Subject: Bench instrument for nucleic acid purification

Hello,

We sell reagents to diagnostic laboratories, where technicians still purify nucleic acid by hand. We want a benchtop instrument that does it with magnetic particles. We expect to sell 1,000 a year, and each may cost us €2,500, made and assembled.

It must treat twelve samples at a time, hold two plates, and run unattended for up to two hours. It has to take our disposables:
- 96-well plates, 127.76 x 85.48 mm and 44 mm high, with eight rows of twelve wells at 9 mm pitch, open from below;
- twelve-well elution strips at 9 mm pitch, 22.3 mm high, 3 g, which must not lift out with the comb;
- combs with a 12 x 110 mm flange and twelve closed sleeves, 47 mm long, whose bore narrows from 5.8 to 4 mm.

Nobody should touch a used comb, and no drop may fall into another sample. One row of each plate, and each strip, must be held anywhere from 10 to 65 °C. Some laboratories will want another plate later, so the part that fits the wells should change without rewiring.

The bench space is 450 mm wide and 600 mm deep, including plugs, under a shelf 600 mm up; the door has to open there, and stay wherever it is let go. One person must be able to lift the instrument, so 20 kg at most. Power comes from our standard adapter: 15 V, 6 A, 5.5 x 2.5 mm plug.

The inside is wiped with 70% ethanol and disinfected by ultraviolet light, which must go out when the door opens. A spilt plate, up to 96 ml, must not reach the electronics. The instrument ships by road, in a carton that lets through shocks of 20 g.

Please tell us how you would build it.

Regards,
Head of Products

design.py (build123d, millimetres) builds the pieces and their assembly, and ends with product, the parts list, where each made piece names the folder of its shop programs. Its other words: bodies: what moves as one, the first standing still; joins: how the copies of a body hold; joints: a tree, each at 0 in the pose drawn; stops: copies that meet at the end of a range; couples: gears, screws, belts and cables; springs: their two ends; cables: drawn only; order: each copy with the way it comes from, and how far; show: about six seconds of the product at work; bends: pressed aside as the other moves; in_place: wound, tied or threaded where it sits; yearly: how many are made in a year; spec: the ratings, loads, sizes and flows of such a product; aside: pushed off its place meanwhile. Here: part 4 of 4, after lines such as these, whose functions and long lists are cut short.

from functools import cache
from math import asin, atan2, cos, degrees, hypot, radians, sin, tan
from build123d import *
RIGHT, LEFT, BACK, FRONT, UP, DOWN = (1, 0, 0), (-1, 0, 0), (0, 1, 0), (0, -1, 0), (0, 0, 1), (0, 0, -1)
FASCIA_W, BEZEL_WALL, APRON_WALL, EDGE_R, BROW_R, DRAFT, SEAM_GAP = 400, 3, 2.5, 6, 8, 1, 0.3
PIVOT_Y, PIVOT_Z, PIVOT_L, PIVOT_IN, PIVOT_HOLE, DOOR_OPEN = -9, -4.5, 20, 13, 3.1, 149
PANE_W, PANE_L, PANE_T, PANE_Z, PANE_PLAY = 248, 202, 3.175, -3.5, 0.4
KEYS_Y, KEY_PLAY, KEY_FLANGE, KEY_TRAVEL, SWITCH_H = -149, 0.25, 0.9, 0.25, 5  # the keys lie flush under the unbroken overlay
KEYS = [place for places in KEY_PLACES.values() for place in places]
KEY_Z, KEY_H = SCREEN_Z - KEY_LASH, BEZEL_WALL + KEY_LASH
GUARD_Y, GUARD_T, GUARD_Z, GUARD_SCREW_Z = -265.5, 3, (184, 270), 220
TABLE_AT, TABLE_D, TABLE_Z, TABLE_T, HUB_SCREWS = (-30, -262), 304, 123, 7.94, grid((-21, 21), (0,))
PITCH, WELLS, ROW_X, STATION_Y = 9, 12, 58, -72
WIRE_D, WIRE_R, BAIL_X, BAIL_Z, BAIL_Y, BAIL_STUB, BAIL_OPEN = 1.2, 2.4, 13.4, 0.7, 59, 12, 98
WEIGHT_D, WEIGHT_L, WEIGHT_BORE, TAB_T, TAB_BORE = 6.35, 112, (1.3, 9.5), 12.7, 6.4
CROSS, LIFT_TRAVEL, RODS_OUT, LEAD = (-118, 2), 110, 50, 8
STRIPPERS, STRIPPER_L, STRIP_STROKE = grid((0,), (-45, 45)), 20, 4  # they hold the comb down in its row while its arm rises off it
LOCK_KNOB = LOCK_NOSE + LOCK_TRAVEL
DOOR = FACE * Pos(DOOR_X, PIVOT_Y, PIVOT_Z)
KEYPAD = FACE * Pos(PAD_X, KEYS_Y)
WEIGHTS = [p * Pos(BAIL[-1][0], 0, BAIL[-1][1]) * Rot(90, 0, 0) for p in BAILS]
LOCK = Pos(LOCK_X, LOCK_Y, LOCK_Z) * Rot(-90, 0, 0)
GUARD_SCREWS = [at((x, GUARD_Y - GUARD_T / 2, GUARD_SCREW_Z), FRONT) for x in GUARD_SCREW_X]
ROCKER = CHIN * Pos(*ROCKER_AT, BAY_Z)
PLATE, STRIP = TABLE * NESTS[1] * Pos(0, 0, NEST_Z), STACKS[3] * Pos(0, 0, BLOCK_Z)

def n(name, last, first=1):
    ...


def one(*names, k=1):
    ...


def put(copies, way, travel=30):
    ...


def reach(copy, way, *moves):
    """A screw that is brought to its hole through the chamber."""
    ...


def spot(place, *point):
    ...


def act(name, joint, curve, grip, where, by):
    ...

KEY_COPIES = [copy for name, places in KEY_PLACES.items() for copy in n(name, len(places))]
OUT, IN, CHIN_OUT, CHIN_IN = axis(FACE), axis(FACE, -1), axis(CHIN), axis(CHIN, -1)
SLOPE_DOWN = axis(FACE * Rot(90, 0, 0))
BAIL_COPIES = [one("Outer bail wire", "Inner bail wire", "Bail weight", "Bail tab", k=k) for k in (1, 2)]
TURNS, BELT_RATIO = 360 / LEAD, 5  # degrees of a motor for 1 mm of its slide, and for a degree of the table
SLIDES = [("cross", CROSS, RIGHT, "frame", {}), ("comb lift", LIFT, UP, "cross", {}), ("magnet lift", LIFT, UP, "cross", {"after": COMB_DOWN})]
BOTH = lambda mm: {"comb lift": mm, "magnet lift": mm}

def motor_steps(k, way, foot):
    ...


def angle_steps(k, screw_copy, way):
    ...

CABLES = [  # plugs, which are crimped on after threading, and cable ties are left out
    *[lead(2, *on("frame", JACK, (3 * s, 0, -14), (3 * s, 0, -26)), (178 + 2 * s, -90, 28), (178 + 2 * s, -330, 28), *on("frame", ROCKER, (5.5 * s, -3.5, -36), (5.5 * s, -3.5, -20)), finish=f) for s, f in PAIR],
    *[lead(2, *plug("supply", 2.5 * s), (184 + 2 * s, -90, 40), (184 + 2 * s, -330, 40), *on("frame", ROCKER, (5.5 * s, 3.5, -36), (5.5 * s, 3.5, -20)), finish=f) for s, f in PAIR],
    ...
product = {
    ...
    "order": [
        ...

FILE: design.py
        put("Lead nut-1", RIGHT), put(n("Nut screw", 4), RIGHT, 14), *motor_steps(1, LEFT, UP),
        {"group": "tower", "steps": [
            {"put": ["Column-1"]}, put(n("Lift stop", 4) + n("Rail pin", 6, 3) + n("Column pin", 2), FRONT), *[put(one("Lift rail", "Lift carriage", k=k), FRONT) for k in (1, 2)],
            put(n("Lift rail screw", 4) + n("Lift rail screw", 10, 7), FRONT),
            {**put(n("Lift rail screw", 6, 5) + n("Lift rail screw", 12, 11), FRONT), "aside": {c: [0, 0, -LIFT_TRAVEL] for c in n("Lift carriage", 2)}},
            put(n("Home sensor", 4, 3), FRONT), put(n("Sensor screw", 3, 2), FRONT), put(n("Slider", 2), FRONT), put(n("Slider screw", 8), FRONT), put(n("Arm pin", 4), UP, 12),
            {"put": ["Comb arm-1"], "path": [[0, 0, 6], [0, -60, 0]]}, put(n("Arm screw", 2), UP), put(n("Comb clip", 2), UP), put(n("Clip screw", 4), UP), put("Lead nut-2", UP), put(n("Nut screw", 8, 5), UP),
            put("Tip comb-1", DOWN),  # the instrument picks each comb out of the plate
            {"group": "head", "steps": [{"put": ["Head bar-1"]}, put(n("Stripper pin", 2), DOWN), put(n("Rod shank", WELLS), DOWN), put(n("Rod magnet", WELLS), DOWN), put("Magnet arm-1", UP), put(n("Head thumb screw", 2), UP)]},
            put("@head", UP, 80), put(n("Arm screw", 4, 3), UP), put("Lead nut-3", UP), put(n("Nut screw", 12, 9), UP),
            *motor_steps(2, UP, FRONT), *motor_steps(3, UP, FRONT), {"put": ["Shield-1"], "path": [[0, 0, 6], [0, -260, 0]]}, put(n("Shield screw", 2), LEFT), put(n("Shield screw", 4, 3) + ["Cable clamp-2"], RIGHT)]},
        {"put": ["@tower"], "path": [[0, 10, 0], [0, 0, 80]]}, put(n("Column screw", 4), BACK),
        {"group": "table drive", "steps": [
            {"put": ["Housing-1"]}, *[put(one("Bearing outer ring", "Bearing inner ring", k=k), UP) for k in (1, 2)], put("Drive plate-1", UP), put(n("Drive plate screw", 4), UP),
            put("Sensor spacer-1", UP), put("Home sensor-2", UP), put("Table sensor screw-1", UP), put(one("Table motor", "Table motor shaft"), DOWN), put(n("Table motor screw", 4), UP),
            put("Motor pulley-1", UP), put("Motor pulley set screw-1", BACK),
            {"group": "spindle", "steps": [{"put": ["Spindle-1"]}, put("Table pulley-1", DOWN, 70), put("Pulley set screw-1", BACK), put("Table stop pin-1", FRONT)]},
            put("@spindle", UP, 70), put("Spindle nut-1", DOWN, 45), {"put": ["Belt-1"], "in_place": "wound"}]},  # the endless belt is looped over both pulleys
        put("@table drive", UP), put(n("Housing screw", 4), DOWN),
        {"group": "hood", "steps": [{"put": ["Hood-1"]}, put("Coil clip-1", DOWN)]}, put("@hood", UP, 110), put("Bulkhead-1", UP), put(n("Duct screw", 6), UP),
        {"group": "deck", "steps": [{"put": ["Deck-1"]}, put(n("Deck stud", 4), UP), put("Deck rim-1", UP), {"put": n("Corner seal", 4), "in_place": "poured"}, put(n("Deck post", 4), DOWN)]},
        put("@deck", UP, 110), put(n("Deck screw", 4), DOWN),
        {"group": "table", "steps": [
            {"put": ["Turntable-1"]}, put(n("Nest pin", 2) + n("Block peg", 8), UP), put(["Coil clip-2", "Table connector-1"], DOWN),
            put(n("Insulator", 2), DOWN), put(n("Heat sink", 2), DOWN), put(n("Sink screw", 8), DOWN), put(n("Peltier module", 4), UP),
            *[step for k in range(1, 5) for step in (
                {"group": f"heater {k}", "steps": [{"put": [f"Heater plate-{k}"]}, put(one("Thermal fuse", "Thermistor", k=k), DOWN)]}, put(f"@heater {k}", UP))],
            put(n("Disc spring", 8), DOWN), put(n("Module screw", 8), DOWN), {"put": n("Heater seal", 4), "in_place": "poured"}, put(n("Block frame", 2), UP),
            put(n("Row block", 2) + n("Strip block", 2), UP), put(n("Block screw", 8), UP), put(n("Shroud", 2), UP), put(n("Shroud screw", 4), UP), put(one("Deep-well plate", "Elution strip"), UP),  # the user loads these, with the bail open
            *[step for k, (bail, ways) in enumerate(zip(BAIL_COPIES, ((FRONT, BACK), (BACK, FRONT))), 1) for step in (
                {"group": f"bail {k}", "steps": [{"put": [bail[2]]}, put(bail[3], ways[0]), put(bail[0], ways[0]), put(bail[1], ways[1])]}, put(f"@bail {k}", UP))],
            put(n("Hinge strip", 2), UP), put(n("Hinge strip screw", 4), UP)]},
        put("@table", UP, 40), put(n("Hub screw", 2), UP),
        {"group": "left wall", "steps": [{"put": ["Left wall-1"]}, put(n("Wall nut", 3), UP, 12)]}, put("@left wall", LEFT), put(n("Wall screw", 3), DOWN), put("Guard-1", RIGHT),
        {"group": "partition", "steps": [
            {"put": ["Partition-1"]}, put(n("Wall nut", 6, 4), UP, 12), put(n("Standoff", 6), LEFT), put("Cable clamp-1", LEFT), put("Air seal-1", RIGHT), *[put(c, RIGHT) for c in n("Grommet", 3)], put(one("Fan", "Fan rotor"), RIGHT), put(n("Fan screw", 4), LEFT),
            put("Ballast-1", RIGHT), put(n("Ballast rivet", 2), RIGHT), put("DC socket-1", BACK), put("DC socket nut-1", FRONT, 15),
            {"group": "main board", "steps": [{"put": ["Main board-1"]}, put(one("USB A socket", "USB B socket"), RIGHT)]},
            {"put": ["@main board"], "path": [[0, -4, 0], [50, 0, 0]]}, put(n("Board screw", 6), RIGHT)]},
        put("@partition", RIGHT), put(n("Wall screw", 6, 4), DOWN), {"put": n("Wall seal", 2), "in_place": "poured"}, put(n("Guard block", 2), BACK), put(n("Guard block screw", 2), LEFT), put(n("Guard block screw", 4, 3), RIGHT),

        *[reach(c, FRONT, (s * 40, 0, 0), (0, 0, 130)) for c, s in zip(n("Guard thumb screw", 2), (1, -1))], put(n("Lamp socket", 2), BACK), put(n("Socket screw", 2), LEFT), put(n("Socket screw", 4, 3), RIGHT),
        {"put": ["UV lamp-1"], "path": [[0, 0, -12], [0, -150, 0]]},
        {"group": "lock", "steps": [{"put": ["Brace-1"]}, put("Lock sleeve-1", BACK), put("Lock nut-1", FRONT), put("Lock spring-1", BACK), put("Lock screw-1", BACK, 45), put("Lock clip-1", LEFT, 15)]},
        put("@lock", BACK, 40), put(n("Brace rivet", 2), LEFT), put(n("Brace rivet", 4, 3), RIGHT),
        {"group": "apron", "steps": [{"put": ["Apron-1"]}, put(one("Power switch", "Power rocker"), CHIN_OUT), put("Front USB socket-1", CHIN_IN), put(n("USB screw", 2), CHIN_IN),
                                     *[step for k in range(1, 5) for step in angle_steps(k, f"Apron screw-{k}", CHIN_IN)]]},
        put("@apron", CHIN_OUT, 50), put(n("Angle screw", 2), LEFT), put(n("Angle screw", 4, 3), RIGHT),
        {"group": "bezel", "steps": [
            {"put": ["Bezel-1"]}, put(n("Bumper", 2) + ["Keypad overlay-1"], OUT), put(n("Door switch", 2) + ["Screen window-1"], IN),
            {"group": "door", "steps": [{"put": ["Pane-1"]}, put("Handle-1", SLOPE_DOWN), put(n("Door magnet", 2), IN), put("Hinge bar-1", [-v for v in SLOPE_DOWN]), put(n("Pane washer", 3), IN),
                                        put(n("Pane screw", 3) + n("Pivot set screw", 2), IN)]},  # the set screws are tightened last, with the door open
            put("@door", OUT, 40), *[{"put": c, "path": [[s * PIVOT_L, 0, 0], [60 * v for v in IN]]} for c, s in ((one("Friction hinge", "Friction shaft"), -1), (["Pivot pin-1"], 1))],
            put(KEY_COPIES + ["Display-1"], IN),
            {"group": "panel board", "steps": [{"put": ["Panel board-1"]}, *[put(one("Key switch", "Key plunger", k=k), OUT) for k in range(1, 10)]]},
            put("@panel board", IN), put(n("Panel screw", 4), IN), *angle_steps(5, "Bezel screw-2", IN), *angle_steps(6, "Bezel screw-4", IN)]},
        put("@bezel", OUT, 80), put("Angle screw-5", LEFT), put("Angle screw-6", RIGHT), *[reach(f"Bezel screw-{k}", IN, (0, 60, 0), (0, 0, 170)) for k in (1, 3)],
        {"group": "cover", "steps": [{"put": ["Cover-1"]}, put(n("Cover rivet", 8), BACK)]}, put("@cover", BACK, 470), put(n("Cover screw", 4), DOWN)],
    "show": [
        {"move": {"door": DOOR_OPEN}, "seconds": 0.6}, {"move": {"table drive": -180 * BELT_RATIO}, "seconds": 0.6}, {"move": {"table drive": 0}, "seconds": 0.6}, {"move": {"door": 0}, "seconds": 0.5},
        *[{"move": {f"{name} drive": mm * TURNS for name, mm in move.items()} | {"comb": off}, "seconds": t} for move, off, t in (
            ({"cross": PITCH - 2 * ROW_X}, 0, 0.4), (BOTH(-LIFT_TRAVEL), 0, 0.4), ({"comb lift": STRIP_STROKE - LIFT_TRAVEL}, STRIP_STROKE, 0.2),  # it leaves the comb in row B
            (BOTH(RODS_OUT - LIFT_TRAVEL), RODS_OUT, 0.4), ({"comb lift": -LIFT_TRAVEL}, 0, 0.4), ({"comb lift": -RODS_OUT, "magnet lift": 0}, 0, 0.3),  # and picks it up
            ({"cross": -2 * ROW_X}, 0, 0.2), ({"comb lift": -LIFT_TRAVEL}, 0, 0.2), ({"comb lift": 25 - LIFT_TRAVEL}, 0, 0.15), ({"comb lift": -LIFT_TRAVEL}, 0, 0.15),
            ({"magnet lift": -LIFT_TRAVEL}, 0, 0.4), (BOTH(-RODS_OUT), 0, 0.3), ({"cross": 0}, 0, 0.4), (BOTH(-LIFT_TRAVEL), 0, 0.3), ({"magnet lift": 0}, 0, 0.3), ({"comb lift": 0}, 0, 0.3))],
        {"light": True, "seconds": 0.5}],
    "cables": CABLES,
    "spec": {
        "size": [FASCIA_W, None, 340], "volts": 15, "watts": 90, "range_c": [4, 75], "hot": {c: 75 for c in n("Peltier module", 4) + n("Heater plate", 4) + n("Row block", 2) + n("Strip block", 2)},
        "mates": [["Turntable-1", "SBS nest"], ["Deep-well plate-1", "SBS plate"], ["Deep-well plate-1", "wells 96"], *[[c, "pitch 9"] for c in one("Row block", "Strip block", "Head bar")]],
        "wetted": one("Deep-well plate", "Elution strip", "Tip comb"), "meets": ["water", "ethanol"],
        "work": [{"drive": f"{name} drive", "by": "motor", "out": name, "travel": span[1] - span[0], "newtons": 25, "rated": 200} for name, span, *_ in SLIDES],
        "acts": [
            act("switch on", "power", [[0, 0], [8, 4], [12, -1], [20, 3]], "Power rocker-1", spot(ROCKER, 0, -6, 4.9), ["the switch's own spring"]),
            act("raise the pane", "door", [[0, 3.4], [47, 3.9], [100, 3.3], [137, 2.3], [DOOR_OPEN, 1.9]], "Handle-1", spot(DOOR, 0, -PANE_L - 18, 14), ["weight", "the torque insert's friction"]),
            act("key press", "key 1", [[0, 0], [0.15, 2.5], [0.2, 1.2], [KEY_TRAVEL, 3]], "Round key-1", spot(KEYPAD * KEYS[0], 0, 0, KEY_Z + KEY_H), ["the switch's metal dome"]),
            act("plate in nest", "plate", [[0, 1], [3, 0.9], [4, 0.65], [30, 0.65]], "Deep-well plate-1", spot(PLATE, 0, -62.3, 36), ["weight", one("Deep-well plate", "Turntable")]),
            act("lift the bail", "bail 2", [[0, 0.35], [35, 0.2], [64, 0], [BAIL_OPEN, -0.2]], "Bail tab-2", spot(WEIGHTS[1], -8, -2.75, (WEIGHT_L - TAB_T) / 2), ["weight"]),
            act("take out the strip", "strip", [[0, 0.08], [14, 0.05], [25, 0.03]], "Elution strip-1", spot(STRIP, 0, -BAIL_Y, 25), ["weight", ["Elution strip-1", "Strip block-2"]]),
            act("undo the guard's screw", "guard screw 1", [[0, 200], [20, 5], [14 * 360, 5]], "Guard thumb screw-1", spot(GUARD_SCREWS[0], 0, 0, 6.3), [one("Guard thumb screw", "Guard")]),
            act("fold the guard down", "guard", [[0, 0.05], [45, -0.3], [90, -0.45]], "Guard-1", [TABLE_AT[0], GUARD_Y, GUARD_Z[1] - 8], ["weight"]),
            act("push the transport lock to its thread", "lock.slide", [[0, 3.3], [2, 4.2]], "Lock screw-1", spot(LOCK, 0, 0, LOCK_KNOB + 3), ["Lock spring-1"])]},
}
